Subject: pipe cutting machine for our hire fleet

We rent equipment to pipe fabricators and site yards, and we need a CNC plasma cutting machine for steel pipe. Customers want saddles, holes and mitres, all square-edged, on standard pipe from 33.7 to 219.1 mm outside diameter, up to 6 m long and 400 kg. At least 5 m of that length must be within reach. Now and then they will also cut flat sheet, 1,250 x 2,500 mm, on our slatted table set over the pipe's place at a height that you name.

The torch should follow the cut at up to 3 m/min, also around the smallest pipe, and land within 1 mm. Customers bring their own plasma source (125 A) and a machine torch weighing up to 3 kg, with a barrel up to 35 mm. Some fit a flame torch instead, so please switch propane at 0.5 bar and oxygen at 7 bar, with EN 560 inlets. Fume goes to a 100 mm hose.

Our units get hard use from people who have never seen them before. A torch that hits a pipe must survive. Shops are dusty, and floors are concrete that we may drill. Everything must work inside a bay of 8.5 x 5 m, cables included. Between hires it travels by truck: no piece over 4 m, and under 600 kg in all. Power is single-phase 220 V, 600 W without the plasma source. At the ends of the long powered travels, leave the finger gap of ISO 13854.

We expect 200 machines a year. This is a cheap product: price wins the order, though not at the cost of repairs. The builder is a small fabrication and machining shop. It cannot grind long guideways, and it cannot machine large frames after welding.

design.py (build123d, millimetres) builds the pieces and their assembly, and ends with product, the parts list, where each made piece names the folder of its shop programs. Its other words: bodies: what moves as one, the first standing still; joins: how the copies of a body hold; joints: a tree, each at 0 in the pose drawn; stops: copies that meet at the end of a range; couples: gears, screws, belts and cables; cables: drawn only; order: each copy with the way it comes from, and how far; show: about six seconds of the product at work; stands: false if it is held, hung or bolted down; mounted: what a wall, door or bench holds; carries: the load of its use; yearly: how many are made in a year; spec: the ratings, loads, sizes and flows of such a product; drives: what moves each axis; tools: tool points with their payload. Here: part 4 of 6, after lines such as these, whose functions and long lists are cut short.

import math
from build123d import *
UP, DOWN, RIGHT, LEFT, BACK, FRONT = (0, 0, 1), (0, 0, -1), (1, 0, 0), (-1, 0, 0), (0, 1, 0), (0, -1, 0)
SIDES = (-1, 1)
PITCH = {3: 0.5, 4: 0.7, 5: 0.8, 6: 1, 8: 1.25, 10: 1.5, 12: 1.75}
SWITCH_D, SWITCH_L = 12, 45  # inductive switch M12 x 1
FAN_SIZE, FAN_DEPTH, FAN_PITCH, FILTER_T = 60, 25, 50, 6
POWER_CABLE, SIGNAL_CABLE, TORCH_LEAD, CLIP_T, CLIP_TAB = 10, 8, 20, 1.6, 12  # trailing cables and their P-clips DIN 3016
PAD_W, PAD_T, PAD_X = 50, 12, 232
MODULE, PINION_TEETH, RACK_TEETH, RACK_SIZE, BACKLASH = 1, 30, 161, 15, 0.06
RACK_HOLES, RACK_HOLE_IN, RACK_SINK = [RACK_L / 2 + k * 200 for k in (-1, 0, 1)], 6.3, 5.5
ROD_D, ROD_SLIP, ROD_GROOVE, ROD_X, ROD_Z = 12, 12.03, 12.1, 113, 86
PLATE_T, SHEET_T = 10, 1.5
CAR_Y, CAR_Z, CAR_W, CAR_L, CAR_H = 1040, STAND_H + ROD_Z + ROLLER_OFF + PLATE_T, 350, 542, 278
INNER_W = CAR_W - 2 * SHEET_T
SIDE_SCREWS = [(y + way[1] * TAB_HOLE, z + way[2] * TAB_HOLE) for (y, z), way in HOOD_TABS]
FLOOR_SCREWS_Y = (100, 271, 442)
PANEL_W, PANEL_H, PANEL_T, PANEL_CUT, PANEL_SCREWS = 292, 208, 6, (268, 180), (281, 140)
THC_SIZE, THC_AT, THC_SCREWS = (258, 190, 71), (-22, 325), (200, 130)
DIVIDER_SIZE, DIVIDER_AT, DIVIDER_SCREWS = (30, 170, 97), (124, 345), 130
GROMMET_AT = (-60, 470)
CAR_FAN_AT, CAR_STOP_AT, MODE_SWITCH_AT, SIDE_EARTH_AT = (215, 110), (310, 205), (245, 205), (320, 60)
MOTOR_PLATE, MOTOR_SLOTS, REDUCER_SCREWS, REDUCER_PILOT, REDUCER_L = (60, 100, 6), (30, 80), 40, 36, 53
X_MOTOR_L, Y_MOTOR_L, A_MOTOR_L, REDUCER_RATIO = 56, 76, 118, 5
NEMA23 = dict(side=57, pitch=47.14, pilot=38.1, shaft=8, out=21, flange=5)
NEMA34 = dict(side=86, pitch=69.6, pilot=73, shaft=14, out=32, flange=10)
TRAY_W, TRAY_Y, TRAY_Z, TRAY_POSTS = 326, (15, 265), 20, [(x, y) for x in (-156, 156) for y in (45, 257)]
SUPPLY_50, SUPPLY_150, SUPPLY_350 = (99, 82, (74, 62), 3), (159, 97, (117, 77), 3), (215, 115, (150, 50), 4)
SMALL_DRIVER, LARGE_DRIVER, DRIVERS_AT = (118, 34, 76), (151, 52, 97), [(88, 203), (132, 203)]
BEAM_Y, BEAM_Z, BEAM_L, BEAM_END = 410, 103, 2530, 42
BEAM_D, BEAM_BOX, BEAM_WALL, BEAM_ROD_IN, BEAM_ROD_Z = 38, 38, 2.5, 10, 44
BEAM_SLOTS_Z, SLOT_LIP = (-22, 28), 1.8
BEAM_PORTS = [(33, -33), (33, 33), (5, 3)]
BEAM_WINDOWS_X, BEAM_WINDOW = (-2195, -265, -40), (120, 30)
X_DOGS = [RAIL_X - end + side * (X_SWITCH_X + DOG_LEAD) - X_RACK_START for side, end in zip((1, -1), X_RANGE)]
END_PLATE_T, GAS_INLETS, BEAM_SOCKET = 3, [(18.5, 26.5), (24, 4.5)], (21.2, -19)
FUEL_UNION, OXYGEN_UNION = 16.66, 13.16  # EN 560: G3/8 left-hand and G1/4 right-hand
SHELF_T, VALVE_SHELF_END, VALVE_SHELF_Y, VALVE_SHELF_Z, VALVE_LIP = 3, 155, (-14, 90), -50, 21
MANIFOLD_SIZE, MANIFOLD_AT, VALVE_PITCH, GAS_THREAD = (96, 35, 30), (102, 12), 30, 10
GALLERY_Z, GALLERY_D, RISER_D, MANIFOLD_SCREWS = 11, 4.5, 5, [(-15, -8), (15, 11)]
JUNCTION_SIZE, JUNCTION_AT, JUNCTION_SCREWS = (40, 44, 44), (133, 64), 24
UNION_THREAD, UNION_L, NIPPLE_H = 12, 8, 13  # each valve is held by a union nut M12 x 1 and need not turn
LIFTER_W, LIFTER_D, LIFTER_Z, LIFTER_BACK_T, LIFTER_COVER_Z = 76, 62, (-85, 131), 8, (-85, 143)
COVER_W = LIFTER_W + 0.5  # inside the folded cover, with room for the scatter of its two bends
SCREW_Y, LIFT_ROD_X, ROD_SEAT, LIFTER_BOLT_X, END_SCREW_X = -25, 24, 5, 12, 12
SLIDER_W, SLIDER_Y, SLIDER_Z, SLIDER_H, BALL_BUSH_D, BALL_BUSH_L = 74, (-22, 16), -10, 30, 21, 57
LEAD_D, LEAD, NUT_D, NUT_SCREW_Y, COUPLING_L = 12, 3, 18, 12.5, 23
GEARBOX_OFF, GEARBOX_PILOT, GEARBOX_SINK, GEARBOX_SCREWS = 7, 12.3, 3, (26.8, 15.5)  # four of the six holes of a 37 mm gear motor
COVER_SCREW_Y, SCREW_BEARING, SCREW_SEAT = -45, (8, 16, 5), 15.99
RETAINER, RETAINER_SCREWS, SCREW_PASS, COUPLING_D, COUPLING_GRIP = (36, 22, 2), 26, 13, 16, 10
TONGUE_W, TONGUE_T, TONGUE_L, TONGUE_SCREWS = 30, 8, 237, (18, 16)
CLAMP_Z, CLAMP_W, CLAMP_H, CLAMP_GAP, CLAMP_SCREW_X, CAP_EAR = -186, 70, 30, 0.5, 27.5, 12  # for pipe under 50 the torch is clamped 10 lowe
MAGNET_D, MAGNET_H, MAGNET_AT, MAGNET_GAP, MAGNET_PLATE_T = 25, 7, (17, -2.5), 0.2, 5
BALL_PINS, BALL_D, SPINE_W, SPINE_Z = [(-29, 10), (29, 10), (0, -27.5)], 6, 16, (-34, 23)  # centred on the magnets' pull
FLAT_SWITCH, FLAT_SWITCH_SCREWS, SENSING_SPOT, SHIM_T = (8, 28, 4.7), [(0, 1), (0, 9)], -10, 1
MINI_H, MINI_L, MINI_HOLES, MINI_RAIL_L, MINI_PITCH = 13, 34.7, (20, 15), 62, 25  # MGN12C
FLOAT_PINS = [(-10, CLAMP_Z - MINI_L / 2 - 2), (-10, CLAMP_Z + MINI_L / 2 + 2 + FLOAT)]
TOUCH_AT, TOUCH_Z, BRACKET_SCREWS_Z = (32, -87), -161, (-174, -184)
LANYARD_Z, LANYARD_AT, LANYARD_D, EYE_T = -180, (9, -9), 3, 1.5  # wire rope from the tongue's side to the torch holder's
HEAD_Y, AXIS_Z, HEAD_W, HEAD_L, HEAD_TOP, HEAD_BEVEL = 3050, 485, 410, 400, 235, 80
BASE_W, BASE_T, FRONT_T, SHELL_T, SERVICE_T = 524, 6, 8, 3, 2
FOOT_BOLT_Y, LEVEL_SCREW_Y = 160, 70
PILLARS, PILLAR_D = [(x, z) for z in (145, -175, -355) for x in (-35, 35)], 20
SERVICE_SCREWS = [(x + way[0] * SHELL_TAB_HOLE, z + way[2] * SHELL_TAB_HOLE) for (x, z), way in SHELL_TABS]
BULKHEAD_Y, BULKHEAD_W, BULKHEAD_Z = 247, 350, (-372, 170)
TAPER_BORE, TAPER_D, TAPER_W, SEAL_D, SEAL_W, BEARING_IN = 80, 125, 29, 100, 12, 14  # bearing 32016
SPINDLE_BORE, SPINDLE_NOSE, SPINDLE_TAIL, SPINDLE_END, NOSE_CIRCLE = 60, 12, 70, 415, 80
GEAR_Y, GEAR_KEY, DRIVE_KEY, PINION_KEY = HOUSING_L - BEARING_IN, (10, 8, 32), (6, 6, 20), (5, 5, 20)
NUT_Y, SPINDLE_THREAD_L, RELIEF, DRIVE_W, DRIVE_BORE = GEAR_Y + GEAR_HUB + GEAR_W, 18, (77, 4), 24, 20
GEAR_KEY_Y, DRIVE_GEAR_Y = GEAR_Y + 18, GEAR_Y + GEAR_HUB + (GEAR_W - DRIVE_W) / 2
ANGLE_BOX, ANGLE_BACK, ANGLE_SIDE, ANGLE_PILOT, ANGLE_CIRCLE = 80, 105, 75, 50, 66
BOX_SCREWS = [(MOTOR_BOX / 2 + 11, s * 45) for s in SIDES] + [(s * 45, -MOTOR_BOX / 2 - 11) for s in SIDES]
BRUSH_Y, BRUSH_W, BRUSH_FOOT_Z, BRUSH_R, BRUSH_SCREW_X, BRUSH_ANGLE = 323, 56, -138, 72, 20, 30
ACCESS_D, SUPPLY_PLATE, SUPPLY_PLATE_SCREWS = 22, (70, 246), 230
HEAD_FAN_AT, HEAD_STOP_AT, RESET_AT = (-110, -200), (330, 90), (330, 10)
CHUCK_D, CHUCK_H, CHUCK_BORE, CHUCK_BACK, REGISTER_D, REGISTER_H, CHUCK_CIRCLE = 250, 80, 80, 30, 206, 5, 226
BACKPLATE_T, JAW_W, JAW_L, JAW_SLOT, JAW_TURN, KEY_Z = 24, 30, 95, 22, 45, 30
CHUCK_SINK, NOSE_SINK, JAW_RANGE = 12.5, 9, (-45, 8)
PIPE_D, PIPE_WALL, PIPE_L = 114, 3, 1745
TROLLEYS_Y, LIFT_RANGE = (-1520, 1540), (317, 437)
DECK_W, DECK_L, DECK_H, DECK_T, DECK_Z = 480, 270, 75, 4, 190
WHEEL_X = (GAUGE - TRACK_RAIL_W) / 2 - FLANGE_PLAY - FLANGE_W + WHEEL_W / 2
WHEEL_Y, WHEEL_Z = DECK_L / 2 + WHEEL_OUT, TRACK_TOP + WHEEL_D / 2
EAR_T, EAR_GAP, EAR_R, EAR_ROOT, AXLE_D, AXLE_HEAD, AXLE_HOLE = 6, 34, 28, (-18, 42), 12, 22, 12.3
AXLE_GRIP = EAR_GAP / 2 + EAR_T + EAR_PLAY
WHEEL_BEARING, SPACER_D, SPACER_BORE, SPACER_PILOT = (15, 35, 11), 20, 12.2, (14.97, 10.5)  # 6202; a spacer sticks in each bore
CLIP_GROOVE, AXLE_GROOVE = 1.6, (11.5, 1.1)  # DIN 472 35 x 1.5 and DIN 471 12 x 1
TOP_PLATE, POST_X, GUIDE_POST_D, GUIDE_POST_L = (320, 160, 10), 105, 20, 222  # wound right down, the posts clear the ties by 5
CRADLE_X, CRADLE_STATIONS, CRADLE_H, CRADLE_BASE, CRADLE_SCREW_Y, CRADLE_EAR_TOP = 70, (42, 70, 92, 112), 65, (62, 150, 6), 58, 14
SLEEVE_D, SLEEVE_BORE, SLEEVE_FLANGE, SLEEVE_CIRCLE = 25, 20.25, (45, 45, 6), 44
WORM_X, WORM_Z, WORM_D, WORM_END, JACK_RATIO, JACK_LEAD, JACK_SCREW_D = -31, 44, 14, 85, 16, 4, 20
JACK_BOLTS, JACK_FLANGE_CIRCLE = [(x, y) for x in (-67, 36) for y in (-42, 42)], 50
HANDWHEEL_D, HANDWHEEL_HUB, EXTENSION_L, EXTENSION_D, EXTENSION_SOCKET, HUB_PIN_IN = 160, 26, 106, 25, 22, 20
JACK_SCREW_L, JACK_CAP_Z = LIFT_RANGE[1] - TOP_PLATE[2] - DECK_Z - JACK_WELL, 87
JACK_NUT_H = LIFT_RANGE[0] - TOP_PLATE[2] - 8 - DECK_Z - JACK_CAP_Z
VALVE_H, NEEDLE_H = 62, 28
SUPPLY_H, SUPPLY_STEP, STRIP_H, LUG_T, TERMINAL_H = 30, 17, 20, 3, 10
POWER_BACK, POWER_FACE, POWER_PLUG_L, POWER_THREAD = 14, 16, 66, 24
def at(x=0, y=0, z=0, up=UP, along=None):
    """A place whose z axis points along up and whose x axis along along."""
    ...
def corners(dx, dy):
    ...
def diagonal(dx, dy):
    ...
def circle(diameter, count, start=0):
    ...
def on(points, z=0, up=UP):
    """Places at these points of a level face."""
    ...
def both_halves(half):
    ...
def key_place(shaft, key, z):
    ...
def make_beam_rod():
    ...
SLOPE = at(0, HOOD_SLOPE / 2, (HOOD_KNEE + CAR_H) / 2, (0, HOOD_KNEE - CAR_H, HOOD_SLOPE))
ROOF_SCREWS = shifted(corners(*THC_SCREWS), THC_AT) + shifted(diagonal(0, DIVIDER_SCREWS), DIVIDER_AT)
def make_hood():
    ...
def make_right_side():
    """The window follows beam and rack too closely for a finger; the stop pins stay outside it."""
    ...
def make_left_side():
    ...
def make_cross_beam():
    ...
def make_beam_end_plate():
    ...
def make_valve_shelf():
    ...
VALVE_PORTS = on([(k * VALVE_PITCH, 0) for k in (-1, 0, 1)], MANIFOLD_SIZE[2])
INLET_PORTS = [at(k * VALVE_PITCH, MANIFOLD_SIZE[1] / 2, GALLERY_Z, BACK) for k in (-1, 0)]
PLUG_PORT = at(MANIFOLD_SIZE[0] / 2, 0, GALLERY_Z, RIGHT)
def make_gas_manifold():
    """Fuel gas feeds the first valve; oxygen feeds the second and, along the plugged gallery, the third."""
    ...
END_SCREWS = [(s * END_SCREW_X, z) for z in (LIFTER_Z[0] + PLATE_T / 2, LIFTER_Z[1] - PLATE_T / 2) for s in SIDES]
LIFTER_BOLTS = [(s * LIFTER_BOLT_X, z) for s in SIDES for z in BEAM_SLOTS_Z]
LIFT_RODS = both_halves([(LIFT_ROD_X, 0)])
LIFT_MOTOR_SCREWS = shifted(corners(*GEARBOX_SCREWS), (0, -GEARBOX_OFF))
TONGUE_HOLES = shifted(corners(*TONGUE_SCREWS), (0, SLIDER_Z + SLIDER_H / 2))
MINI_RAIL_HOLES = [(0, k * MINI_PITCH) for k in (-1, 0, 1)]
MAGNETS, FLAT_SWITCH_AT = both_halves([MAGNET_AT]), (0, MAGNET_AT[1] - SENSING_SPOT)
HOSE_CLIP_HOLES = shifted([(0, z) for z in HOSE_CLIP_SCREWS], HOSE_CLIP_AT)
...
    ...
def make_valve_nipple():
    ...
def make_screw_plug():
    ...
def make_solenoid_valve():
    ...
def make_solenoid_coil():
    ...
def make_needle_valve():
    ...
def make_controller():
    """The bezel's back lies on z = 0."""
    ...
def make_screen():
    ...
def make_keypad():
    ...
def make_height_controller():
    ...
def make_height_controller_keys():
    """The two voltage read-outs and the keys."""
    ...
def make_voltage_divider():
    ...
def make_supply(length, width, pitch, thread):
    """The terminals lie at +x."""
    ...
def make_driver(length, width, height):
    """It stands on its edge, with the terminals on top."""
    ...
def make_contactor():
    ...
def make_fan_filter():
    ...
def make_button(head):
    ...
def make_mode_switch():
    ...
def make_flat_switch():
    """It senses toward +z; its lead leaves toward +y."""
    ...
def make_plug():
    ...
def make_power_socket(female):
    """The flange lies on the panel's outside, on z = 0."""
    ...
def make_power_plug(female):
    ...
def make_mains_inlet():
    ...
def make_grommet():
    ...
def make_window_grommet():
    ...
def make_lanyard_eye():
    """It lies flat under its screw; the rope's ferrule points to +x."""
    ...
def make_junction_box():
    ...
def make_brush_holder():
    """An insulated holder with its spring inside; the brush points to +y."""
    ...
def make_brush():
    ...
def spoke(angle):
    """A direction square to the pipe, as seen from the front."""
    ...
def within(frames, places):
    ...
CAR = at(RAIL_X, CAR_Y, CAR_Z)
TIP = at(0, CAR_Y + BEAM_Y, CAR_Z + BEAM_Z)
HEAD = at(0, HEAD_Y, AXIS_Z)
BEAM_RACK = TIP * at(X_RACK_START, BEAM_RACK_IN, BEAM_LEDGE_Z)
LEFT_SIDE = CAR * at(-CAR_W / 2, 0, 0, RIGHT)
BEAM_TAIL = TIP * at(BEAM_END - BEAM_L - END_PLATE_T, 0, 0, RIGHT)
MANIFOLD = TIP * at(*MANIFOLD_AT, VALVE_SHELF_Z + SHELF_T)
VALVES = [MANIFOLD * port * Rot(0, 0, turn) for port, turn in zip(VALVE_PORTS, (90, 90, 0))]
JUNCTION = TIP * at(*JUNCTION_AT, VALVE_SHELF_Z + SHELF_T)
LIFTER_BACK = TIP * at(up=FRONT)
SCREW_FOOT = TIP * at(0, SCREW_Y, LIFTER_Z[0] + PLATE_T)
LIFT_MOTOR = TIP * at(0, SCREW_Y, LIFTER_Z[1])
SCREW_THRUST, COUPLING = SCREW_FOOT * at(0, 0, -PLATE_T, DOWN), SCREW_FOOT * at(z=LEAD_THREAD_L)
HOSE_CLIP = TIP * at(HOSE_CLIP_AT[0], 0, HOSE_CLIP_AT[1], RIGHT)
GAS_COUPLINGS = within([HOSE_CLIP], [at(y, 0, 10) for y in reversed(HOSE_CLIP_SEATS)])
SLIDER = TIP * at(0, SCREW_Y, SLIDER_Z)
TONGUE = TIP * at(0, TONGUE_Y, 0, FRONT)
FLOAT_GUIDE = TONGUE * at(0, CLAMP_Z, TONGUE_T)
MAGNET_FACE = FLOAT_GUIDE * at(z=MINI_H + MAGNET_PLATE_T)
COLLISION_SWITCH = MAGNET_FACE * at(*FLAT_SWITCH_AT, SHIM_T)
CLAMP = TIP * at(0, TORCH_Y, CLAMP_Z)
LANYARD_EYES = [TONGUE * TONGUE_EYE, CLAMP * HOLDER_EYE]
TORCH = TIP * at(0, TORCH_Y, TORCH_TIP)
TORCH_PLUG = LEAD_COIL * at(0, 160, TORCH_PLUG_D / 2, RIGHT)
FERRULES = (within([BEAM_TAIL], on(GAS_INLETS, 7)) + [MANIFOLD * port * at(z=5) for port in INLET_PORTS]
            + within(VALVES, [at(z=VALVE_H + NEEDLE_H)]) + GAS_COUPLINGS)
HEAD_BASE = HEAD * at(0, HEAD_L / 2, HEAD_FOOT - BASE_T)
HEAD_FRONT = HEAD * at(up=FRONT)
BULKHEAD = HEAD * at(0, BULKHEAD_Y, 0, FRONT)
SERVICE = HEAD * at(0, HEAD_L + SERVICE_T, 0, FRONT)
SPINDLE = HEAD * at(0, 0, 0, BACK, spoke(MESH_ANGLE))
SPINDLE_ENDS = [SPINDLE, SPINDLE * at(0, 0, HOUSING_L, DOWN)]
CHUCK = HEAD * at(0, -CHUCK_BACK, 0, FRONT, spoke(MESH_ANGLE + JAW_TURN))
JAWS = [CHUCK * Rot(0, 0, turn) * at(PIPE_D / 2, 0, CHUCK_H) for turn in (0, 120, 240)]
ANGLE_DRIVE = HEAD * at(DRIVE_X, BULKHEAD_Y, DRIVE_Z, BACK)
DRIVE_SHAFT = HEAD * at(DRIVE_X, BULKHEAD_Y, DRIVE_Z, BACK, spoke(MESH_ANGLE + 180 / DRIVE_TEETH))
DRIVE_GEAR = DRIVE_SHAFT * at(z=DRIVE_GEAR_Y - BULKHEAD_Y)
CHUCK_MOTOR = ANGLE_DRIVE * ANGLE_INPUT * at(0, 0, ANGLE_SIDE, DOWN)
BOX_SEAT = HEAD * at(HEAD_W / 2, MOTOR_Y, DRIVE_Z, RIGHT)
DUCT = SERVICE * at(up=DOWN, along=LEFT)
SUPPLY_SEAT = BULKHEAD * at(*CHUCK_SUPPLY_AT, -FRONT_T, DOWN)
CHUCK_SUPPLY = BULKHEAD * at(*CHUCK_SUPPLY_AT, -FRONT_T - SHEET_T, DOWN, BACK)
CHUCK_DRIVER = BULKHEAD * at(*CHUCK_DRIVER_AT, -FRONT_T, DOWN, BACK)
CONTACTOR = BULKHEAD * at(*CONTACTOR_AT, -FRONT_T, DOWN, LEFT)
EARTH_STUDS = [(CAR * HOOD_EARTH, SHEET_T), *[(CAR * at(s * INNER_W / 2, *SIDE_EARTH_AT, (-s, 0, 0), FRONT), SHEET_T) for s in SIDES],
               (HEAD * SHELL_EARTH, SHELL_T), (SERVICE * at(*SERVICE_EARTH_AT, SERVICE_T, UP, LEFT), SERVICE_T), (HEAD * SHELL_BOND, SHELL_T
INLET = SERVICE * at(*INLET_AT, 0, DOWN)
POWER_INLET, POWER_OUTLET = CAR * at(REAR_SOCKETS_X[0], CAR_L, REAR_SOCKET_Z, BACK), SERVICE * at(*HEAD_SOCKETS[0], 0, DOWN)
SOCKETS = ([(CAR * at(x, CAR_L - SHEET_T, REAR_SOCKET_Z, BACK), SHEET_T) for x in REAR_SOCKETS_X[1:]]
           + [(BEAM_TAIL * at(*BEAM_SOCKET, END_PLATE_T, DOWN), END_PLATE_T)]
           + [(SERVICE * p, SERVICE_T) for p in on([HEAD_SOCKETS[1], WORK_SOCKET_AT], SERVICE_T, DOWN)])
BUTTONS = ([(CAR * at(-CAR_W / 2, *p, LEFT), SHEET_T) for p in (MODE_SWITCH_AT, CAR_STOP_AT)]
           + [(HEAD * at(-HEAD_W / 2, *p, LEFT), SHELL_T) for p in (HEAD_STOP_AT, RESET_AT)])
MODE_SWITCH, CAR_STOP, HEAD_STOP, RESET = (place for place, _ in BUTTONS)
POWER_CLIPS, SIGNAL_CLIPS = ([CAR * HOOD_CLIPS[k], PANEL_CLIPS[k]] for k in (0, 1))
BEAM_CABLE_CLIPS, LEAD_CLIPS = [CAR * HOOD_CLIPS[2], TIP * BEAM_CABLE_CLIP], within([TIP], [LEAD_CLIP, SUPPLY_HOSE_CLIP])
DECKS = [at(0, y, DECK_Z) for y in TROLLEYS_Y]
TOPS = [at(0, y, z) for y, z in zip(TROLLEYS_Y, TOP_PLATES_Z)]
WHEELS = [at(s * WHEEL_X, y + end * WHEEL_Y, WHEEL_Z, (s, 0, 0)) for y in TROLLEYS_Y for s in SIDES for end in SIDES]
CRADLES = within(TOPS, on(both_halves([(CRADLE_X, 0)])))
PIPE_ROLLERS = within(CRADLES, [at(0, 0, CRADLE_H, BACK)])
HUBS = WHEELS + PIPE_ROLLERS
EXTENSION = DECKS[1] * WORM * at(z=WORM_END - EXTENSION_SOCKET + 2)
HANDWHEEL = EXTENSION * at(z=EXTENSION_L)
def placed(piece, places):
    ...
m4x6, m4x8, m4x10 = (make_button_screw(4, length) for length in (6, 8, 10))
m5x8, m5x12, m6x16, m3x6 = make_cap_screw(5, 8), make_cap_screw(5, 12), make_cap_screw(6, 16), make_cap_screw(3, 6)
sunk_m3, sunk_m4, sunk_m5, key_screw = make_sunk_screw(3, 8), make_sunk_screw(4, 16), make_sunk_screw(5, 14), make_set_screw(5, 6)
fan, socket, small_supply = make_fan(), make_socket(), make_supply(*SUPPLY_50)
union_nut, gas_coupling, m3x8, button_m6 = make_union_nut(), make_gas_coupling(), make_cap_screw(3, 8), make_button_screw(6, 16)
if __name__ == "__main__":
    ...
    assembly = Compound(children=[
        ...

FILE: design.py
        *placed(make_clinch_stud(5, 12), [p * at(z=-t) for p, t in EARTH_STUDS]),  # Earth stud
        *placed(make_nut(5, 8, 4.7), [p * at(z=1.4) for p, _ in EARTH_STUDS]),  # Earth nut
        CAR * make_hood(),  # Hood-1
        LEFT_SIDE * make_left_side(),  # Left side-1
        CAR * at(INNER_W / 2, 0, 0, RIGHT) * make_right_side(),  # Right side-1
        *placed(m4x8, [CAR * at(s * CAR_W / 2, y, z, (s, 0, 0)) for s in SIDES
                       for y, z in SIDE_SCREWS + [(y, -PLATE_T / 2) for y in FLOOR_SCREWS_Y]]),  # Side screw
        CAR * SLOPE * make_controller(),  # Controller-1
        CAR * SLOPE * make_screen(),  # Screen-1
        CAR * SLOPE * make_keypad(),  # Keypad-1
        CAR * at(*THC_AT, CAR_H) * make_height_controller(),  # Height controller-1
        CAR * at(*THC_AT, CAR_H) * make_height_controller_keys(),  # Height controller keys-1
        CAR * at(*DIVIDER_AT, CAR_H) * make_voltage_divider(),  # Voltage divider-1
        *placed(m4x6, within([CAR * SLOPE], on(corners(*PANEL_SCREWS), -SHEET_T, DOWN))
                + within([CAR], on(ROOF_SCREWS, CAR_H - SHEET_T, DOWN))),  # Hood screw
        CAR * at(*GROMMET_AT, CAR_H) * make_grommet(),  # Grommet-1
        LEFT_SIDE * at(*CAR_FAN_AT, SHEET_T) * fan,  # Carriage fan-1
        SERVICE * at(*HEAD_FAN_AT, SERVICE_T) * fan,  # Headstock fan-1
        SERVICE * at(*HEAD_FAN_AT, -FILTER_T) * make_fan_filter(),  # Fan filter-1
        *placed(m4x10, within([LEFT_SIDE * at(*CAR_FAN_AT)], on(diagonal(FAN_PITCH, FAN_PITCH), 0, DOWN))),  # Fan screw
        *placed(make_button_screw(4, 16), within([SERVICE * at(*HEAD_FAN_AT)], on(diagonal(FAN_PITCH, FAN_PITCH), -FILTER_T, DOWN))),  # Filter screw
        *placed(make_button(40), [CAR_STOP, HEAD_STOP]),  # Stop button
        RESET * make_button(26),  # Reset button-1
        MODE_SWITCH * make_mode_switch(),  # Mode switch-1
        *placed(make_ring(22, 29, 6), [p * at(0, 0, -t, DOWN) for p, t in BUTTONS]),  # Button ring
        *placed(socket, [p for p, _ in SOCKETS[:5]]),  # Socket
        SOCKETS[5][0] * socket,  # Work socket-1
        POWER_INLET * make_power_socket(female=False),  # Power inlet-1
        POWER_OUTLET * make_power_socket(female=True),  # Power outlet-1
        *placed(make_nut(20, 23, 2), [p * at(z=t) for p, t in SOCKETS]
                + [POWER_INLET * at(0, 0, -SHEET_T, DOWN), POWER_OUTLET * at(0, 0, -SERVICE_T, DOWN)]),  # Socket nut
        *placed(make_plug(), [p for p, _ in SOCKETS[:2] + SOCKETS[3:5]]),  # Plug
        POWER_INLET * make_power_plug(female=True),  # Power coupler-1
        POWER_OUTLET * make_power_plug(female=False),  # Power plug-1
        *placed(make_cable_clip(POWER_CABLE, 4), POWER_CLIPS),  # Power cable clamp
        *placed(make_cable_clip(SIGNAL_CABLE, 4), SIGNAL_CLIPS + BEAM_CABLE_CLIPS),  # Cable clamp
        *placed(m4x8, within(POWER_CLIPS + SIGNAL_CLIPS + BEAM_CABLE_CLIPS, [at(z=CLIP_T)])),  # Cable clamp screw
        *placed(make_cable_clip(TORCH_LEAD, 5), LEAD_CLIPS),  # Lead clamp
        *placed(make_button_screw(5, 8), within(LEAD_CLIPS, [at(z=CLIP_T)])),  # Lead clamp screw

        TIP * make_cross_beam(),  # Cross beam-1
        *placed(make_beam_rod(), [TIP * at(BEAM_END, BEAM_ROD_IN, s * BEAM_ROD_Z, LEFT) for s in SIDES]),  # Beam rod
        *placed(make_button_screw(5, 20), [BEAM_RACK * at(x, RACK_HOLE_IN, RACK_SIZE) for x in X_DOGS]),  # Beam dog
        *placed(make_window_grommet(), [TIP * at(x, BEAM_D, 0, BACK) for x in BEAM_WINDOWS_X]),  # Window grommet
        BEAM_TAIL * make_beam_end_plate(),  # Beam end plate-1
        TIP * make_valve_shelf(),  # Valve shelf-1
        *placed(make_button_screw(5, 16), within([BEAM_TAIL], on(BEAM_PORTS, 0, DOWN) + on(BEAM_PORTS, END_PLATE_T + BEAM_L + SHELF_T))),  # Beam end screw
        BEAM_TAIL * at(*GAS_INLETS[0], 0, DOWN) * make_gas_inlet(FUEL_UNION),  # Fuel inlet-1
        BEAM_TAIL * at(*GAS_INLETS[1], 0, DOWN) * make_gas_inlet(OXYGEN_UNION),  # Oxygen inlet-1
        *placed(make_nut(GAS_THREAD, 14, 3), within([BEAM_TAIL], on(GAS_INLETS, END_PLATE_T))),  # Gas inlet nut
        MANIFOLD * make_gas_manifold(),  # Gas manifold-1
        *placed(make_hose_tail(), within([MANIFOLD], INLET_PORTS)),  # Hose tail
        MANIFOLD * PLUG_PORT * make_screw_plug(),  # Screw plug-1
        *placed(make_valve_nipple(), VALVES),  # Valve nipple

        *placed(make_solenoid_valve(), VALVES),  # Solenoid valve
        *placed(union_nut, within(VALVES, [at(z=NIPPLE_H)])),  # Solenoid union
        *placed(make_solenoid_coil(), VALVES),  # Solenoid coil
        *placed(make_needle_valve(), [MANIFOLD * port * at(z=VALVE_H) for port in VALVE_PORTS]),  # Needle valve
        *placed(union_nut, within(VALVES, [at(z=VALVE_H)])),  # Needle union
        GAS_COUPLINGS[0] * gas_coupling,  # Fuel coupling-1
        *placed(gas_coupling, GAS_COUPLINGS[1:]),  # Oxygen coupling
        *placed(make_ferrule(), FERRULES),  # Hose ferrule
        JUNCTION * make_junction_box(),  # Junction box-1
        *placed(m4x10, within([MANIFOLD], on(MANIFOLD_SCREWS, -SHELF_T, DOWN))
                + within([JUNCTION], on(diagonal(0, JUNCTION_SCREWS), -SHELF_T, DOWN))),  # Shelf screw
        LIFTER_BACK * make_lifter_back(),  # Lifter back-1
        *placed(make_slot_nut(5, 11.5, 8, 3.7), within([LIFTER_BACK], on(LIFTER_BOLTS, -SLOT_LIP))),  # Lifter nut
        *placed(sunk_m5, within([LIFTER_BACK], on(LIFTER_BOLTS, LIFTER_BACK_T))),  # Lifter bolt
        SCREW_FOOT * at(z=-PLATE_T) * make_lifter_foot(),  # Lifter foot-1
        LIFT_MOTOR * at(z=-PLATE_T) * make_lifter_head(),  # Lifter head-1
        *placed(sunk_m4, within([LIFTER_BACK], on(END_SCREWS, 0, DOWN))),  # Lifter screw
        *placed(make_lifter_rod(), within([SCREW_FOOT], on(LIFT_RODS, -ROD_SEAT))),  # Lifter rod
        SCREW_THRUST * at(up=DOWN) * make_inner_ring(*SCREW_BEARING),  # Screw bearing inner-1
        SCREW_THRUST * at(up=DOWN) * make_outer_ring(*SCREW_BEARING),  # Screw bearing outer-1
        SCREW_THRUST * make_bearing_retainer(),  # Bearing retainer-1
        *placed(m3x8, within([SCREW_THRUST], on(diagonal(RETAINER_SCREWS, 0), RETAINER[2]))),  # Retainer screw
        SCREW_FOOT * make_lead_screw(),  # Lead screw-1
        SCREW_THRUST * make_ring(4.3, 9, 0.8),  # Journal washer-1
        SCREW_THRUST * at(z=0.8) * make_cap_screw(4, 8),  # Journal screw-1
        COUPLING * make_coupling(),  # Coupling-1
        *placed(make_set_screw(4, 5), [COUPLING * p * at(z=-0.5) for p in COUPLING_SCREWS]),  # Coupling set screw
        LIFT_MOTOR * make_lift_motor(),  # Z motor-1
        LIFT_MOTOR * make_lift_motor_shaft(),  # Z motor shaft-1
        *placed(make_cap_screw(3, 10), within([LIFT_MOTOR], on(LIFT_MOTOR_SCREWS, GEARBOX_SINK - PLATE_T, DOWN))),  # Z motor screw
        TIP * make_lifter_cover(),  # Lifter cover-1
        HOSE_CLIP * make_hose_clip(),  # Hose clip-1
        *placed(sunk_m4, within([LIFTER_BACK], on(HOSE_CLIP_HOLES, LIFTER_BACK_T))),  # Hose clip screw
        *placed(m4x8, [TIP * at(s * (COVER_W / 2 + SHEET_T), COVER_SCREW_Y, z, (s, 0, 0)) for s in SIDES for _, z in END_SCREWS[::2]]),  # Cover screw
        SLIDER * make_slider(),  # Slider-1
        *placed(make_ring(ROD_D + 0.04, BALL_BUSH_D - 0.025, BALL_BUSH_L), within([SLIDER], on(LIFT_RODS))),  # Ball bush
        SLIDER * at(z=SLIDER_H) * make_lead_nut(),  # Lead nut-1
        *placed(make_cap_screw(3, 10), within([SLIDER], on(diagonal(0, 2 * NUT_SCREW_Y), SLIDER_H + 4))),  # Lead nut screw
        TONGUE * make_tongue(),  # Tongue-1
        *placed(sunk_m4, within([TONGUE], on(TONGUE_HOLES, TONGUE_T))),  # Tongue screw
        *placed(make_dowel(4, 16), within([TONGUE], on(FLOAT_PINS))),  # Float pin
        FLOAT_GUIDE * make_float_rail(),  # Float rail-1
        FLOAT_GUIDE * make_float_block(),  # Float block-1
        *placed(make_cap_screw(3, 10), within([FLOAT_GUIDE], on(MINI_RAIL_HOLES[::2], 3.5))),  # Float rail screw
        TIP * make_switch_bracket(),  # Switch bracket-1
        *placed(m3x8, [TONGUE * at(TONGUE_W / 2 + SHELF_T, z, TONGUE_T / 2, RIGHT) for z in BRACKET_SCREWS_Z]),  # Bracket screw
        FLOAT_GUIDE * at(z=MINI_H) * make_magnet_plate(),  # Magnet plate-1
        *placed(sunk_m3, within([MAGNET_FACE], on(corners(*MINI_HOLES)))),  # Magnet plate screw
        *placed(make_pot_magnet(), within([MAGNET_FACE], on(MAGNETS))),  # Magnet
        *placed(make_sunk_screw(4, 12), within([MAGNET_FACE], on(MAGNETS, MAGNET_H - 0.3))),  # Magnet screw
        *placed(make_ball_pin(), within([MAGNET_FACE], on(BALL_PINS))),  # Ball pin
        COLLISION_SWITCH * at(z=-SHIM_T) * make_switch_shim(),  # Switch shim-1
        COLLISION_SWITCH * make_flat_switch(),  # Collision switch-1
        *placed(make_sunk_screw(3, 10), within([COLLISION_SWITCH], on(FLAT_SWITCH_SCREWS, FLAT_SWITCH[2]))),  # Collision switch screw
        CLAMP * make_torch_holder(),  # Torch holder-1
        CLAMP * make_torch_liner(),  # Torch liner-1
        CLAMP * make_torch_cap(),  # Torch cap-1
        *placed(make_cap_screw(6, 25), [CLAMP * at(s * CLAMP_SCREW_X, -CAP_EAR, 0, FRONT) for s in SIDES]),  # Clamp screw
        *placed(make_lanyard_eye(), LANYARD_EYES),  # Lanyard eye
        *placed(make_cap_screw(4, 8), within(LANYARD_EYES, [at(z=EYE_T)])),  # Lanyard screw
        TORCH * make_torch_tube(),  # Torch-1
        TORCH * make_torch_head(),  # Torch head-1
        TORCH * make_torch_cup(),  # Torch cup-1
        TORCH * make_torch_nozzle(),  # Torch nozzle-1
        TORCH_PLUG * make_torch_plug(),  # Torch plug-1

        HEAD_BASE * make_headstock_base(),  # Headstock base-1
        HEAD_FRONT * make_headstock_front(),  # Headstock front-1
        HEAD * make_headstock_shell(),  # Headstock shell-1
        *placed(make_ring(13, 24, 2.5), within([HEAD_BASE], on(corners(2 * PAD_X, 2 * FOOT_BOLT_Y), BASE_T))),  # Foot washer
        *placed(make_cap_screw(12, 20), within([HEAD_BASE], on(corners(2 * PAD_X, 2 * FOOT_BOLT_Y), BASE_T + 2.5))),  # Foot bolt
        *placed(make_set_screw(6, 12), within([HEAD_BASE], on(corners(2 * PAD_X, 2 * LEVEL_SCREW_Y), 12))),  # Levelling screw
        SPINDLE * make_bearing_housing(),  # Bearing housing-1
        *placed(make_bulkhead_pillar(), within([BULKHEAD], on(PILLARS))),  # Bulkhead pillar
        *placed(make_sunk_screw(8, 20), within([HEAD_FRONT], on(PILLARS))),  # Front screw
        BULKHEAD * make_bulkhead(),  # Bulkhead-1
        *placed(make_cap_screw(8, 20), within([BULKHEAD], on(PILLARS, -FRONT_T, DOWN))),  # Bulkhead screw
        *placed(make_bearing_cup(), within(SPINDLE_ENDS, [at(z=BEARING_IN)])),  # Bearing cup
        *placed(make_bearing_cone(), within(SPINDLE_ENDS, [at(z=BEARING_IN)])),  # Bearing cone
        *placed(make_shaft_seal(), SPINDLE_ENDS),  # Shaft seal
        SPINDLE * make_spindle(),  # Spindle-1
        SPINDLE * key_place(TAPER_BORE, GEAR_KEY, GEAR_KEY_Y) * make_key(*GEAR_KEY),  # Spindle key-1
        SPINDLE * at(z=GEAR_Y) * make_spindle_gear(),  # Spindle gear-1
        SPINDLE * at(z=NUT_Y) * make_lock_nut(),  # Lock nut-1
        SPINDLE * at(z=RING_Y) * make_slip_ring(),  # Slip ring-1
        SPINDLE * at(0, 0, HEAD_L, DOWN) * make_v_ring(),  # Dust seal-1
        CHUCK * make_chuck_backplate(),  # Chuck backplate-1
        *placed(make_cap_screw(8, 25), within([CHUCK], on(circle(NOSE_CIRCLE, 6, -JAW_TURN), REGISTER_H - NOSE_SINK))),  # Nose screw
        CHUCK * make_chuck_body(),  # Chuck-1
        *placed(make_cap_screw(12, 30), within([CHUCK], on(circle(CHUCK_CIRCLE, 3, 30), CHUCK_SINK - BACKPLATE_T, DOWN))),  # Chuck screw
        *placed(make_chuck_jaw(), JAWS),  # Chuck jaw
        CHUCK * KEY_SOCKET * make_chuck_key(),  # Chuck key-1
        CHUCK * at(z=CHUCK_H) * make_ring(PIPE_D - 2 * PIPE_WALL, PIPE_D, PIPE_L),  # Pipe-1
        ANGLE_DRIVE * make_angle_case(),  # Angle reducer-1
        DRIVE_SHAFT * make_angle_output(),  # Angle reducer output-1
        ANGLE_DRIVE * ANGLE_INPUT * make_angle_input(),  # Angle reducer input-1
        *placed(button_m6, within([BULKHEAD], on(ANGLE_SCREWS, -FRONT_T, DOWN))),  # Angle reducer screw
        DRIVE_GEAR * make_drive_gear(),  # Drive gear-1
        DRIVE_GEAR * key_place(DRIVE_BORE, DRIVE_KEY, DRIVE_W / 2) * make_key(*DRIVE_KEY),  # Drive key-1
        DRIVE_GEAR * at(z=DRIVE_W) * make_ring(6.4, 28, 3),  # Gear washer-1
        DRIVE_GEAR * at(z=DRIVE_W + 3) * m6x16,  # Gear screw-1
        CHUCK_MOTOR * make_stepper(A_MOTOR_L, **NEMA34),  # A motor-1
        CHUCK_MOTOR * make_stepper_rotor(A_MOTOR_L, **NEMA34),  # A rotor-1
        *placed(make_cap_screw(5, 20), within([CHUCK_MOTOR], on(corners(NEMA34["pitch"], NEMA34["pitch"]), -NEMA34["flange"], DOWN))),  # A motor screw
        BOX_SEAT * make_motor_box(),  # Motor box-1
        *placed(m4x8, within([BOX_SEAT], on(BOX_SCREWS, SHEET_T))),  # Motor box screw
        HEAD * make_brush_bracket(),  # Brush bracket-1
        HEAD * make_dust_tray(),  # Dust tray-1
        *placed(make_brush_holder(), within([HEAD], BRUSHES)),  # Brush holder
        *placed(make_brush(), within([HEAD], BRUSHES)),  # Earth brush
        *placed(make_cap_screw(4, 12), [HEAD * p * at(z=5) for p in BRUSH_SCREWS]
                + within([BULKHEAD], on(both_halves([(BRUSH_SCREW_X, BRUSH_FOOT_Z)]), -FRONT_T - SHELF_T - SHEET_T, DOWN))),  # Brush screw
        CHUCK_SUPPLY * make_supply(*SUPPLY_350),  # Chuck supply-1
        SUPPLY_SEAT * make_supply_plate(),  # Supply plate-1
        *placed(m4x6, within([SUPPLY_SEAT], on(CHUCK_SUPPLY_SCREWS, 0, DOWN))),  # Chuck supply screw
        *placed(m4x8, within([SUPPLY_SEAT], on(diagonal(0, SUPPLY_PLATE_SCREWS), SHEET_T))),  # Supply plate screw
        CHUCK_DRIVER * make_driver(*LARGE_DRIVER),  # Chuck driver-1
        CONTACTOR * make_contactor(),  # Contactor-1
        *placed(m4x10, within([BULKHEAD], on(BULKHEAD_TAPS, -FRONT_T - LUG_T, DOWN))),  # Switchgear screw
        SERVICE * make_service_panel(),  # Service panel-1
        *placed(m4x8, within([SERVICE], on(SERVICE_SCREWS, 0, DOWN))),  # Service screw
        INLET * make_mains_inlet(),  # Mains inlet-1
        DUCT * make_duct_spigot(),  # Duct spigot-1
        *placed(m4x8, within([DUCT], on(DUCT_SCREWS, SHEET_T))),  # Duct screw

        *placed(make_deck(), DECKS),  # Deck
        *placed(make_deck_doubler(), within(DECKS, [at(z=-DECK_T)])),  # Deck doubler
        *placed(make_wheel_ear(), [at(s * WHEEL_X + ear * (EAR_GAP + EAR_T) / 2, y + end * WHEEL_Y, WHEEL_Z, (-end, 0, 0), (0, -end, 0))
                                   for y in TROLLEYS_Y for end in SIDES for s in SIDES for ear in SIDES]),  # Wheel ear
        *placed(make_wheel(), WHEELS),  # Wheel
        *placed(make_pipe_roller(), PIPE_ROLLERS),  # Pipe roller
        *placed(make_inner_ring(*WHEEL_BEARING), within(HUBS, [at(up=DOWN), at()])),  # Wheel bearing inner
        *placed(make_outer_ring(*WHEEL_BEARING), within(HUBS, [at(up=DOWN), at()])),  # Wheel bearing outer
        *placed(make_circlip(30.2, 37, 1.5, 7), within(HUBS, [at(z=WHEEL_BEARING[2])])),  # Bore circlip
        *placed(make_axle_spacer(), within(HUBS, [at(0, 0, s * WHEEL_BEARING[2], (0, 0, -s)) for s in SIDES])),  # Axle spacer
        *placed(make_axle(), within(WHEELS, [at(up=DOWN)]) + PIPE_ROLLERS),  # Axle
        *placed(make_circlip(AXLE_GROOVE[0], 15.1, 1, 3.3), within(within(WHEELS, [at(up=DOWN)]) + PIPE_ROLLERS, [at(z=AXLE_GRIP)])),  # Axle circlip
        *placed(make_post_sleeve(), within(DECKS, on(POSTS))),  # Post sleeve
        *placed(make_sleeve_flange(), within(DECKS, on(POSTS))),  # Sleeve flange
        *placed(make_button_screw(5, 16), within(DECKS, on(SLEEVE_SCREWS, SLEEVE_FLANGE[2]))),  # Sleeve screw
        *placed(make_jack_case(), DECKS),  # Jack
        *placed(make_nut(JACK_SCREW_D + 0.2, 34, JACK_NUT_H), within(DECKS, [at(z=JACK_CAP_Z)])),  # Jack guide
        *placed(make_grease_nipple(), within(DECKS, [at(WORM_X, -30, WORM_Z, spoke(115)) * at(z=25)])),  # Jack nipple
        *placed(make_jack_worm(), within(DECKS, [WORM])),  # Jack worm
        *placed(make_ring(JACK_SCREW_D, 43.8, 39.9), within(DECKS, [at(z=WORM_Z - 20)])),  # Jack wheel
        *placed(make_jack_screw(), within(TOPS, [at(z=-TOP_PLATE[2])])),  # Jack spindle
        *placed(make_cap_screw(6, 20), within(DECKS, on(JACK_BOLTS, 10))),  # Jack bolt
        *placed(make_top_plate(), TOPS),  # Top plate
        *placed(make_guide_post(), within(TOPS, on(POSTS, -TOP_PLATE[2]))),  # Guide post
        *placed(make_sunk_screw(8, 25), within(TOPS, on(POSTS))),  # Post screw
        *placed(make_sunk_screw(6, 16), within(TOPS, on(TOP_PLATE_SCREWS))),  # Top plate screw
        *placed(make_cradle_base(), CRADLES),  # Cradle base
        *placed(make_cradle_ear(), within(CRADLES, [at(0, s * (EAR_GAP + EAR_T) / 2, CRADLE_H, FRONT) for s in SIDES])),  # Cradle ear
        *placed(m6x16, within(CRADLES, on(diagonal(0, 2 * CRADLE_SCREW_Y), -TOP_PLATE[2], DOWN))),  # Cradle screw
        EXTENSION * make_handwheel_shaft(),  # Handwheel shaft-1
        EXTENSION * at(WORM_D / 2 + 5, 0, EXTENSION_SOCKET / 2, RIGHT) * key_screw,  # Handwheel set screw-1
        HANDWHEEL * make_handwheel(),  # Handwheel-1
        HANDWHEEL * at(-15, 0, -HUB_PIN_IN, RIGHT) * make_dowel(4, 30),  # Handwheel pin-1
    ])


# ---------------------------------------------------------------- the product


def made(material, finish, *names):
    return {name: {"folder": name.lower().replace(" ", "_"), "material": material, "finish": finish} for name in names}


def standard(size, *names, finish="zinc steel"):
    return {name: {"bought": size, "finish": finish} for name in names}


def unit(title, material, finish, grams, threads=()):
    return {"bought": title, "material": material, "finish": finish, "grams": grams, **({"threads": list(threads)} if threads else {})}


def spot(place, x=0, y=0, z=0):
    return [round(v, 3) for v in (place * Pos(x, y, z)).position]


def way(place, direction=UP):
    return [round(v, 6) for v in (place * Pos(*direction)).position - place.position]


def tapped(d, places, depth, pitch=None, male=False):
    return [{"male": male, "d": d, "pitch": pitch or PITCH[d], "from": spot(p), "to": spot(p, z=-depth)} for p in places]


def stud(d, top, length, pitch=None):
    return tapped(d, [at(z=top)], length, pitch, male=True)


def each(name, first, last=None):
    """Names of copies: each("Pin", 3) is the first three, each("Pin", 3, 4) the third and fourth."""
    return [f"{name}-{k}" for k in (range(first, last + 1) if last else range(1, first + 1))]


STEEL, SHEET, ALUMINIUM, GALVANISED = "mild steel S235", "steel DC01", "aluminium 6061-T6", "galvanised steel DX51D"
BLUE, LIGHT_BLUE, PALE_BLUE = "#3f80d0 paint", "#6494c4 paint", "#8ab0e0 paint"
GUIDE_ROLLER = "grooved track roller, ball bearing LFR5201-12, 12 x 35 x 15.9"
REDUCER = "planetary reducer 57 mm, 5:1, 15 N m, keyed shaft 14"
ANGLE_REDUCER = "right-angle planetary reducer 80 mm, 5:1, 50 N m, keyed shaft 20"
Y_MOTOR, X_MOTOR = "hybrid stepper motor 57BYG, 76 long, 1.9 N m, 2.8 A", "hybrid stepper motor 57BYG, 56 long, 1.2 N m, 2.8 A"
A_MOTOR, Z_MOTOR = "stepper motor NEMA 34, 86 x 118, D shaft 14, 8.5 N m, 6 A", "DC gear motor JGB37-520, 24 V 0.6 A, 300 rpm, 0.12 N m"
LEAD_SET, FLOAT_SET = "lead screw Tr12x3, ends turned to 8 and 6, with bronze nut", "profile rail and carriage MGN12C, cut to length"
JACK = "worm gearbox screw jack 5 kN, 16:1, self-locking lead screw Tr20x4"
CHUCK_SET, PLASMA_TORCH = "self-centring three-jaw scroll chuck K11-250A", "plasma machine torch 125 A"
CONTROL, HEIGHT_CONTROL = "CNC cutting controller, 7 inch, 24 V 20 W", "arc voltage height controller, 24 V, bridge 2.5 A"
TAPER, SOLENOID = "taper roller bearing 32016, 80 x 125 x 29", "gas solenoid valve 2/2, normally closed, union M12x1, 24 V 5 W"
EARTH_BRUSH = "sprung earthing brush 20 x 32, copper-graphite, 125 A, face ground to R45, in holder"
NEEDLE_VALVE, P_CLIP = "gas needle valve, union M12x1, hose 6 mm", "cable clamp, P-clip {} mm, band 12 wide, rubber-lined steel"
GAS_COUPLING = "self-closing {} quick coupling ISO 7289 with non-return valve and flashback arrestor, hose 6 mm"
POWER_CONNECTOR = "circular power connector, 6 poles and leading earth, 250 V 10 A, insulating shell: {}"
STOPPER = "stopper pin with urethane sleeve, 15 x 30, stud M6"

pieces = {
    **made(GALVANISED, "grey zinc steel", "Track beam", "Track rail", "Short track rail"),
    **made(GALVANISED, "zinc steel", "Track tie", "Near joint tie", "Far joint tie", "Foot runner", "Top runner", "Stand post", "Stand tie", "Stand foot", "Tray",
           "Supply plate", "Dust tray", "Bearing retainer", "Switch shim"),
    **made(STEEL, "grey paint", "Track stop", "Headstock pad", "Anchor lug", "Splice bar", "Bulkhead"),
    **made("aluminium 6063-T6", "anodised aluminium", "Rail", "Cross beam"),
    **made("hardened shaft steel", "chrome", "Rail rod", "Beam rod", "Lifter rod", "Guide post"),
    **made(STEEL, "black paint", "Rail end cap"),
    **made("steel C45", "blackened steel", "Rack", "Pinion", "Spindle gear", "Drive gear"),
    **made("steel C45", "steel", "Spindle", "Chuck backplate", "Beam rack"),
    **made(STEEL, "steel", "Bearing housing"),
    **made(ALUMINIUM, "aluminium", "Carriage floor", "Saddle", "Saddle brace", "Shelf pillar", "Motor shelf", "Motor plate", "Lifter back",
           "Lifter foot", "Lifter head", "Slider", "Tongue", "Magnet plate", "Torch cap"),
    **made("free-cutting steel 11SMnPb30", "zinc steel", "Roller bush", "Eccentric bush", "Roller spacer", "Bulkhead pillar", "Axle", "Axle spacer",
           "Handwheel shaft"),
    **made("steel C45", "zinc steel", "Wheel", "Pipe roller"),
    **made(STEEL, "zinc steel", "Beam end plate", "Switch bracket", "Brush bracket", "Torch holder", "Post sleeve", "Sleeve flange"),
    **made("acetal (POM)", "black plastic", "Scraper", "Hose clip"),
    **made("phenolic laminate", "brown plastic", "Torch liner"),
    **made("phosphor bronze", "bronze", "Slip ring"),
    **made("FR4", "green plastic", "Relay board"),
    **made(SHEET, BLUE, "Hood", "Left side", "Right side"),
    **made(SHEET, "#303436 paint", "Lifter cover"),
    **made("aluminium 5052-H32", "aluminium", "Valve shelf"),
    **made("brass C360", "brass", "Gas manifold"),
    **made(STEEL, LIGHT_BLUE, "Headstock base", "Headstock front", "Headstock shell"),
    **made(SHEET, LIGHT_BLUE, "Motor box", "Service panel"),
    **made(STEEL, PALE_BLUE, "Deck", "Deck doubler", "Wheel ear", "Cradle base", "Cradle ear"),
    **made("structural steel S355", PALE_BLUE, "Top plate"),
    **standard("ISO4762 M3x6", "Board screw"),
    **standard("ISO4762 M3x8", "Bracket screw", "Retainer screw"),
    **standard("ISO4762 M3x10", "Lead nut screw", "Float rail screw", "Z motor screw"),
    **standard("ISO4762 M4x8", "Journal screw", "Lanyard screw"),
    **standard("ISO4762 M4x12", "Brush screw"),
    **standard("ISO4762 M4x30", "Scraper screw"),
    **standard("ISO4762 M5x8", "Rail dog", "Earth screw"),
    **standard("ISO4762 M5x12", "Motor screw"),
    **standard("ISO4762 M5x16", "Rack screw", finish="blackened steel"),
    **standard("ISO4762 M5x20", "A motor screw"),
    **standard("ISO4762 M6x16", "Motor plate screw", "Cradle screw", "Gear screw", finish="blackened steel"),
    **standard("ISO4762 M6x20", "Jack bolt", finish="blackened steel"),
    **standard("ISO4762 M6x25", "Clamp screw", finish="blackened steel"),
    **standard("ISO4762 M8x16", "Rail bolt", finish="blackened steel"),
    **standard("ISO4762 M8x20", "Bulkhead screw"),
    **standard("ISO4762 M8x25", "Nose screw"),
    **standard("ISO4762 M8x45", "Roller bolt"),
    **standard("ISO4762 M8x50", "Eccentric bolt"),
    **standard("ISO4762 M10x20", "Splice bolt"),
    **standard("ISO4762 M12x20", "Foot bolt", finish="blackened steel"),
    **standard("ISO4762 M12x30", "Chuck screw"),
    **standard("ISO7380 M3x5", "Supply screw"),
    **standard("ISO7380 M4x6", "Hood screw", "Chuck supply screw"),
    **standard("ISO7380 M4x8", "Tray screw", "Cover screw", "Side screw", "Motor box screw", "Service screw", "Supply plate screw",
               "Cable clamp screw", "Duct screw"),
    **standard("ISO7380 M4x10", "Fan screw", "Shelf screw", "Switchgear screw"),
    **standard("ISO7380 M4x16", "Filter screw"),
    **standard("ISO7380 M5x8", "Lead clamp screw"),
    **standard("ISO7380 M5x16", "Beam end screw", "Sleeve screw"),
    **standard("ISO7380 M5x20", "Beam dog"),
    **standard("ISO7380 M6x16", "End cap screw", "Angle reducer screw"),
    **standard("ISO10642 M3x8", "Magnet plate screw"),
    **standard("ISO10642 M3x10", "Collision switch screw"),
    **standard("ISO10642 M4x12", "Magnet screw"),
    **standard("ISO10642 M4x16", "Lifter screw", "Tongue screw", "Hose clip screw"),
    **standard("ISO10642 M5x14", "Reducer screw", "Lifter bolt"),
    **standard("ISO10642 M6x16", "Top plate screw"),
    **standard("ISO10642 M6x20", "Chassis screw"),
    **standard("ISO10642 M8x20", "Front screw", finish=LIGHT_BLUE),
    **standard("ISO10642 M8x25", "Post screw"),
    **standard("ISO4026 M4x5", "Coupling set screw"),
    **standard("ISO4026 M5x6", "Pinion set screw", "Handwheel set screw"),
    **standard("ISO4026 M6x12", "Levelling screw", finish="blackened steel"),
    **standard("ISO7040 M8", "Roller nut"),
    **standard("ISO4032 M5", "Earth nut"),
    **standard("ISO7089 M4", "Journal washer"),
    **standard("ISO7089 M10", "Splice washer"),
    **standard("ISO7089 M12", "Foot washer"),
    **standard("ISO2338 4x16", "Float pin"),
    **standard("ISO2338 4x30", "Handwheel pin"),
    **standard("STUD M5x12", "Earth stud"),
    **standard("CLINCH M4", "Clinch nut"),
    **standard("STANDOFF M3x8", "Board standoff"),
    **standard("BEARING 6202", "Wheel bearing inner", "Wheel bearing outer", finish="steel"),
    **standard("BEARING 688", "Screw bearing inner", "Screw bearing outer", finish="steel"),
    "Rail nut": unit("T-slot nut with earthing teeth, slot 8, M8", "mild steel", "zinc steel", 13, tapped(8, [at(z=0.8)], 7.2)),
    "Lifter nut": unit("T-slot nut, slot 5, M5", "mild steel", "zinc steel", 2, tapped(5, [at(z=0.8)], 4.5)),
    "Rail washer": unit("large washer ISO 7093, 8.4 x 24 x 2", "mild steel", "zinc steel", 6),
    "Stop pin": unit(STOPPER, "alloy steel 42CrMo4", "blackened steel", 22, stud(6, 0, 7)),
    "Buffer": unit(STOPPER, "TPU", "black rubber", 3),
    "Magnet": unit("neodymium pot magnet 25 x 7, countersunk for M4, 160 N", "neodymium magnet", "nickel", 24),
    "Tray standoff": unit("hexagon standoff M4 x 20, male-female", "brass", "brass", 7, stud(4, 0, 6) + tapped(4, [at(z=TRAY_Z)], 10)),
    "Ball pin": unit("locating pin with spherical head, 6 x 10, shank 4 m6, hardened", "bearing steel", "ground steel", 2.5),
    "Lanyard eye": unit("crimp eye for M4 on 3 mm wire rope, stainless", "stainless steel 304", "steel", 3),
    "Pinion key": unit("parallel key DIN6885 A 5 x 5 x 20, steel C45", "steel C45", "steel", 3.7),
    "Drive key": unit("parallel key DIN6885 A 6 x 6 x 20, steel C45", "steel C45", "steel", 5.3),
    "Spindle key": unit("parallel key DIN6885 A 10 x 8 x 32, steel C45", "steel C45", "steel", 19),
    "Rail dowel": unit("spring pin ISO 8752 5 x 40", "spring steel", "blackened steel", 4),
    "Roller washer": unit("hardened washer 8.4 x 17 x 4", "hardened steel", "blackened steel", 5),
    "Earth lock washer": unit("toothed lock washer DIN 6798 A 5.3", "spring steel", "zinc steel", 0.3),
    "Earth lug": unit("crimp ring lug M5 for earth wire", "copper", "tin", 1),
    "Window grommet": unit("oblong rubber grommet 120 x 30, 2.5 mm wall", "rubber", "black rubber", 4),
    "Gear washer": unit("shaft end washer 6.4 x 28 x 3", "mild steel", "zinc steel", 14),
    "Bore circlip": {**unit("bore circlip DIN 472 35 x 1.5, groove 37 x 1.6", "spring steel", "blackened steel", 4), "flexible": True},
    "Axle circlip": {**unit("shaft circlip DIN 471 12 x 1, groove 11.5 x 1.1", "spring steel", "blackened steel", 0.5), "flexible": True},
    "Lock nut": unit("bearing lock nut KM16, M80x2, with locking insert", "steel C45", "steel", 400, tapped(TAPER_BORE, [at(z=15)], 15, 2)),
    "Bearing cup": unit(TAPER, "bearing steel", "ground steel", 400),
    "Bearing cone": unit(TAPER, "bearing steel", "ground steel", 870),
    "Shaft seal": unit("rotary shaft seal 100 x 125 x 12, type A, nbr", "rubber NBR", "black rubber", 75),
    "Dust seal": unit("V-ring seal VA-70, nbr", "rubber NBR", "black rubber", 11),
    "Duct spigot": unit("flanged duct spigot 100, galvanised", "steel", "zinc steel", 300),
    "Fan filter": unit("fan filter 60 x 60 with guard and washable mat", "pa6", "black plastic", 14),
    "Guide roller": unit(GUIDE_ROLLER, "bearing steel", "ground steel", 50),
    "Guide roller inner": unit(GUIDE_ROLLER, "bearing steel", "ground steel", 18),
    "Ball bush": unit("linear ball bush 12 x 21 x 57, long, 657 N", "bearing steel", "ground steel", 80),
    "Float rail": unit(FLOAT_SET, "bearing steel", "ground steel", 36),
    "Float block": unit(FLOAT_SET, "bearing steel", "ground steel", 34, tapped(3, on(corners(*MINI_HOLES), MINI_H), 3.5)),
    "Reducer": unit(REDUCER, "steel", "aluminium", 620,
                    tapped(5, on(corners(REDUCER_SCREWS, REDUCER_SCREWS), 0, DOWN) + on(corners(NEMA23["pitch"], NEMA23["pitch"]), REDUCER_L), 10)),
    "Reducer output": unit(REDUCER, "steel", "ground steel", 170),
    "Reducer input": unit(REDUCER, "steel", "ground steel", 40),
    "Angle reducer": unit(ANGLE_REDUCER, "aluminium", "aluminium", 3400, tapped(6, on(circle(ANGLE_CIRCLE, 4, 45)), 12)
                          + tapped(5, within([ANGLE_INPUT], on(corners(NEMA34["pitch"], NEMA34["pitch"]), ANGLE_SIDE)), 12)),

    "Angle reducer output": unit(ANGLE_REDUCER, "steel", "ground steel", 750, tapped(6, [at(z=DRIVE_GEAR_Y - BULKHEAD_Y + DRIVE_W - 0.5)], 16)),
    "Angle reducer input": unit(ANGLE_REDUCER, "steel", "ground steel", 300),
    "Y motor": unit(Y_MOTOR, "laminated steel", "black paint", 750),
    "Y rotor": unit(Y_MOTOR, "steel", "ground steel", 330),
    "X motor": unit(X_MOTOR, "laminated steel", "black paint", 490),
    "X rotor": unit(X_MOTOR, "steel", "ground steel", 210),
    "A motor": unit(A_MOTOR, "laminated steel", "black paint", 2500),
    "A rotor": unit(A_MOTOR, "steel", "ground steel", 1300),
    "Z motor": unit(Z_MOTOR, "steel", "zinc steel", 153, tapped(3, on(LIFT_MOTOR_SCREWS, 0, DOWN), 4)),
    "Z motor shaft": unit(Z_MOTOR, "steel", "ground steel", 6),
    "Lead screw": unit(LEAD_SET, "steel C45", "steel", 130,
                       stud(LEAD_D, LEAD_THREAD_L, LEAD_THREAD_L, LEAD) + tapped(4, [at(0, 0, LEAD_SCREW_END, DOWN)], 9)),
    "Coupling": unit("helical beam coupling 16 x 23, bores 6 and 6, 0.5 N m", "aluminium", "aluminium", 10, tapped(4, COUPLING_SCREWS, 5)),
    "Lead nut": unit(LEAD_SET, "phosphor bronze", "bronze", 42, tapped(LEAD_D, [at(z=4)], 24, LEAD)),
    "Jack": unit(JACK, "cast iron", "#48624e paint", 2600),
    "Jack guide": unit(JACK, "steel", "blackened steel", 130),
    "Jack nipple": unit(JACK, "brass", "brass", 6),
    "Jack worm": unit(JACK, "steel C45", "steel", 200),
    "Jack wheel": unit(JACK, "phosphor bronze", "bronze", 380, tapped(JACK_SCREW_D, [at(z=40)], 40, JACK_LEAD)),
    "Jack spindle": unit(JACK, "steel C45", "steel", 780,
                         stud(JACK_SCREW_D, -8, JACK_SCREW_L - 8, JACK_LEAD) + tapped(6, on(circle(JACK_FLANGE_CIRCLE, 3, 90)), 8)),
    "Handwheel": unit("spoked handwheel 160, bore 14, with handle", "cast iron", "chrome", 700),
    "Chuck": unit(CHUCK_SET, "cast iron", "steel", 21000, tapped(12, on(circle(CHUCK_CIRCLE, 3, 30), 0, DOWN), 22)),
    "Chuck jaw": unit(CHUCK_SET, "hardened steel", "ground steel", 950),
    "Chuck key": unit("chuck key, square 12", "hardened steel", "chrome", 430),
    "Pipe": {**unit("steel pipe 114 x 3", "mild steel", "grey zinc steel", 14300), "prop": True},
    "Torch": unit(PLASMA_TORCH, "stainless steel 304", "chrome", 420),
    "Torch head": unit(PLASMA_TORCH, "bakelite", "black plastic", 90),
    "Torch cup": unit(PLASMA_TORCH, "ceramic", "#e2d2b4 plastic", 60),
    "Torch nozzle": unit(PLASMA_TORCH, "copper", "copper", 6),
    "Torch plug": unit("power and air union M16x1.5 of a plasma torch lead, 125 A, in its boot", "brass", "black plastic", 70),
    "Fuel inlet": unit("bulkhead connector EN 560, G3/8 left-hand to hose 6 mm, neck M10x1", "brass", "brass", 32, stud(GAS_THREAD, 0, 7, 1)),
    "Oxygen inlet": unit("bulkhead connector EN 560, G1/4 right-hand to hose 6 mm, neck M10x1", "brass", "brass", 27, stud(GAS_THREAD, 0, 7, 1)),
    "Fuel coupling": unit(GAS_COUPLING.format("fuel gas"), "brass", "brass", 130),
    "Oxygen coupling": unit(GAS_COUPLING.format("oxygen"), "brass", "brass", 130),
    "Valve nipple": unit("double nipple M10x1 to union M12x1", "brass", "brass", 16, stud(GAS_THREAD, 0, 7, 1) + stud(UNION_THREAD, NIPPLE_H, UNION_L, 1)),
    "Hose tail": unit("hose barb fitting M10x1, hose 6 mm, straight, brass", "brass", "brass", 12, stud(GAS_THREAD, 0, 7, 1)),
    "Gas inlet nut": unit("panel nut M10x1, 14 across flats", "brass", "brass", 2.4, tapped(GAS_THREAD, [at(z=3)], 3, 1)),
    "Hose ferrule": unit("crimp ferrule for 9 mm gas hose", "brass", "brass", 3),
    "Power cable clamp": unit(P_CLIP.format(POWER_CABLE), "steel", "zinc steel", 6),
    "Cable clamp": unit(P_CLIP.format(SIGNAL_CABLE), "steel", "zinc steel", 5),
    "Lead clamp": unit(P_CLIP.format(TORCH_LEAD), "steel", "zinc steel", 10),
    "Screw plug": unit("screw plug DIN 908 M10x1", "brass", "brass", 7, stud(GAS_THREAD, 0, 7, 1)),
    "Solenoid valve": unit(SOLENOID, "brass", "nickel", 110, stud(UNION_THREAD, VALVE_H, UNION_L, 1)),
    "Solenoid union": unit(SOLENOID, "brass", "brass", 13, tapped(UNION_THREAD, [at()], UNION_L - 1, 1)),
    "Solenoid coil": unit(SOLENOID, "pa6", "black plastic", 55),
    "Needle valve": unit(NEEDLE_VALVE, "brass", "brass", 70),
    "Needle union": unit(NEEDLE_VALVE, "brass", "brass", 13, tapped(UNION_THREAD, [at()], UNION_L - 1, 1)),
    "Controller": unit(CONTROL, "steel", "black plastic", 1700, tapped(4, on(corners(*PANEL_SCREWS), 0, DOWN), 5)),
    "Screen": unit(CONTROL, "pc", "dark grey plastic", 20),
    "Keypad": unit(CONTROL, "pet", "light grey plastic", 10),
    "Height controller": unit(HEIGHT_CONTROL, "steel", "black paint", 1800, tapped(4, on(corners(*THC_SCREWS), 0, DOWN), 5)),
    "Height controller keys": unit(HEIGHT_CONTROL, "pet", "grey plastic", 4),
    "Voltage divider": unit("arc voltage divider 100:1", "steel", "#303436 paint", 600, tapped(4, on(diagonal(0, DIVIDER_SCREWS), 0, DOWN), 5)),
    "Drive supply": unit("enclosed power supply 24 V 150 W, 6.5 A, 159 x 97 x 30", "aluminium", "aluminium", 480,
                         tapped(3, on(corners(*SUPPLY_150[2]), 0, DOWN), 4)),
    "Control supply": unit("enclosed power supply 24 V 50 W, 2.2 A, 99 x 82 x 30", "aluminium", "aluminium", 230,
                           tapped(3, on(corners(*SUPPLY_50[2]), 0, DOWN), 4)),
    "Chuck supply": unit("enclosed power supply 48 V 350 W, 7.3 A, 215 x 115 x 30", "aluminium", "aluminium", 760,
                         tapped(4, on(corners(*SUPPLY_350[2]), 0, DOWN), 5)),
    "Stepper driver": unit("microstep driver DM542, 20 to 50 V, 4.2 A", "aluminium", "black paint", 280),
    "Chuck driver": unit("microstep driver DMA860, 24 to 80 V, 7.2 A", "aluminium", "black paint", 620),
    "Terminal strip": unit("covered terminal strip, 6 poles, 15 A 250 V", "pa6", "grey plastic", 45),
    "Contactor": unit("contactor 3 poles + 1 NO, 12 A, coil 220 V", "pa6", "grey plastic", 330),
    "Carriage fan": unit("fan 6025, 24 V 2.4 W", "pbt", "black plastic", 64, tapped(4, on(corners(FAN_PITCH, FAN_PITCH), FAN_DEPTH), FAN_DEPTH)),
    "Headstock fan": unit("fan 6025, 220 V 4 W", "pbt", "black plastic", 90, tapped(4, on(corners(FAN_PITCH, FAN_PITCH), FAN_DEPTH), FAN_DEPTH)),
    "Stop button": unit("emergency stop button LA38, latching, 2 NC, 250 V 10 A", "pa6", "red plastic", 56, stud(22, 0, 13, 1.5)),
    "Reset button": unit("push button 22 mm, 1 NO, 250 V", "pa6", "blue plastic", 30, stud(22, 0, 13, 1.5)),
    "Mode switch": unit("selector switch 22 mm, 2 positions, changeover, 24 V 3 A", "pa6", "black plastic", 35, stud(22, 0, 13, 1.5)),
    "Button ring": unit("fixing ring M22x1.5", "pa6", "grey plastic", 4, tapped(22, [at(z=6)], 6, 1.5)),
    "Inductive switch": unit("inductive proximity switch M12x1, 2 mm, 24 V", "brass", "nickel", 22, stud(SWITCH_D, SWITCH_L - 7, SWITCH_L - 7, 1)),
    "Collision switch": unit("flat inductive proximity switch 8 x 28 x 4.7, 2 mm, 24 V", "zinc alloy", "nickel", 6),
    "Switch nut": unit("panel nut M12x1, 17 across flats", "brass", "nickel", 4, tapped(SWITCH_D, [at(z=4)], 4, 1)),
    "Socket": unit("GX aviation connector, 20 mm panel socket, 250 V, 5 A", "zinc alloy", "nickel", 20, stud(20, 13, 13, 1)),
    "Work socket": unit("insulated welding cable socket 10-25, 200 A", "brass", "black plastic", 35, stud(20, 13, 13, 1)),
    "Socket nut": unit("panel nut M20x1, 23 across flats", "brass", "nickel", 2.4, tapped(20, [at(z=2)], 2, 1)),
    "Plug": unit("GX aviation plug GX20, 8 mm cable, 250 V, 5 A", "zinc alloy", "nickel", 42, tapped(20, [at(z=13)], 7, 1)),
    **{name: unit(POWER_CONNECTOR.format(kind), "pa6", "black plastic", 18, stud(20, 0, POWER_BACK, 1) + stud(POWER_THREAD, POWER_FACE, 13, 1.5))
       for name, kind in (("Power outlet", "panel socket, touch-proof female"), ("Power inlet", "panel inlet, male"))},
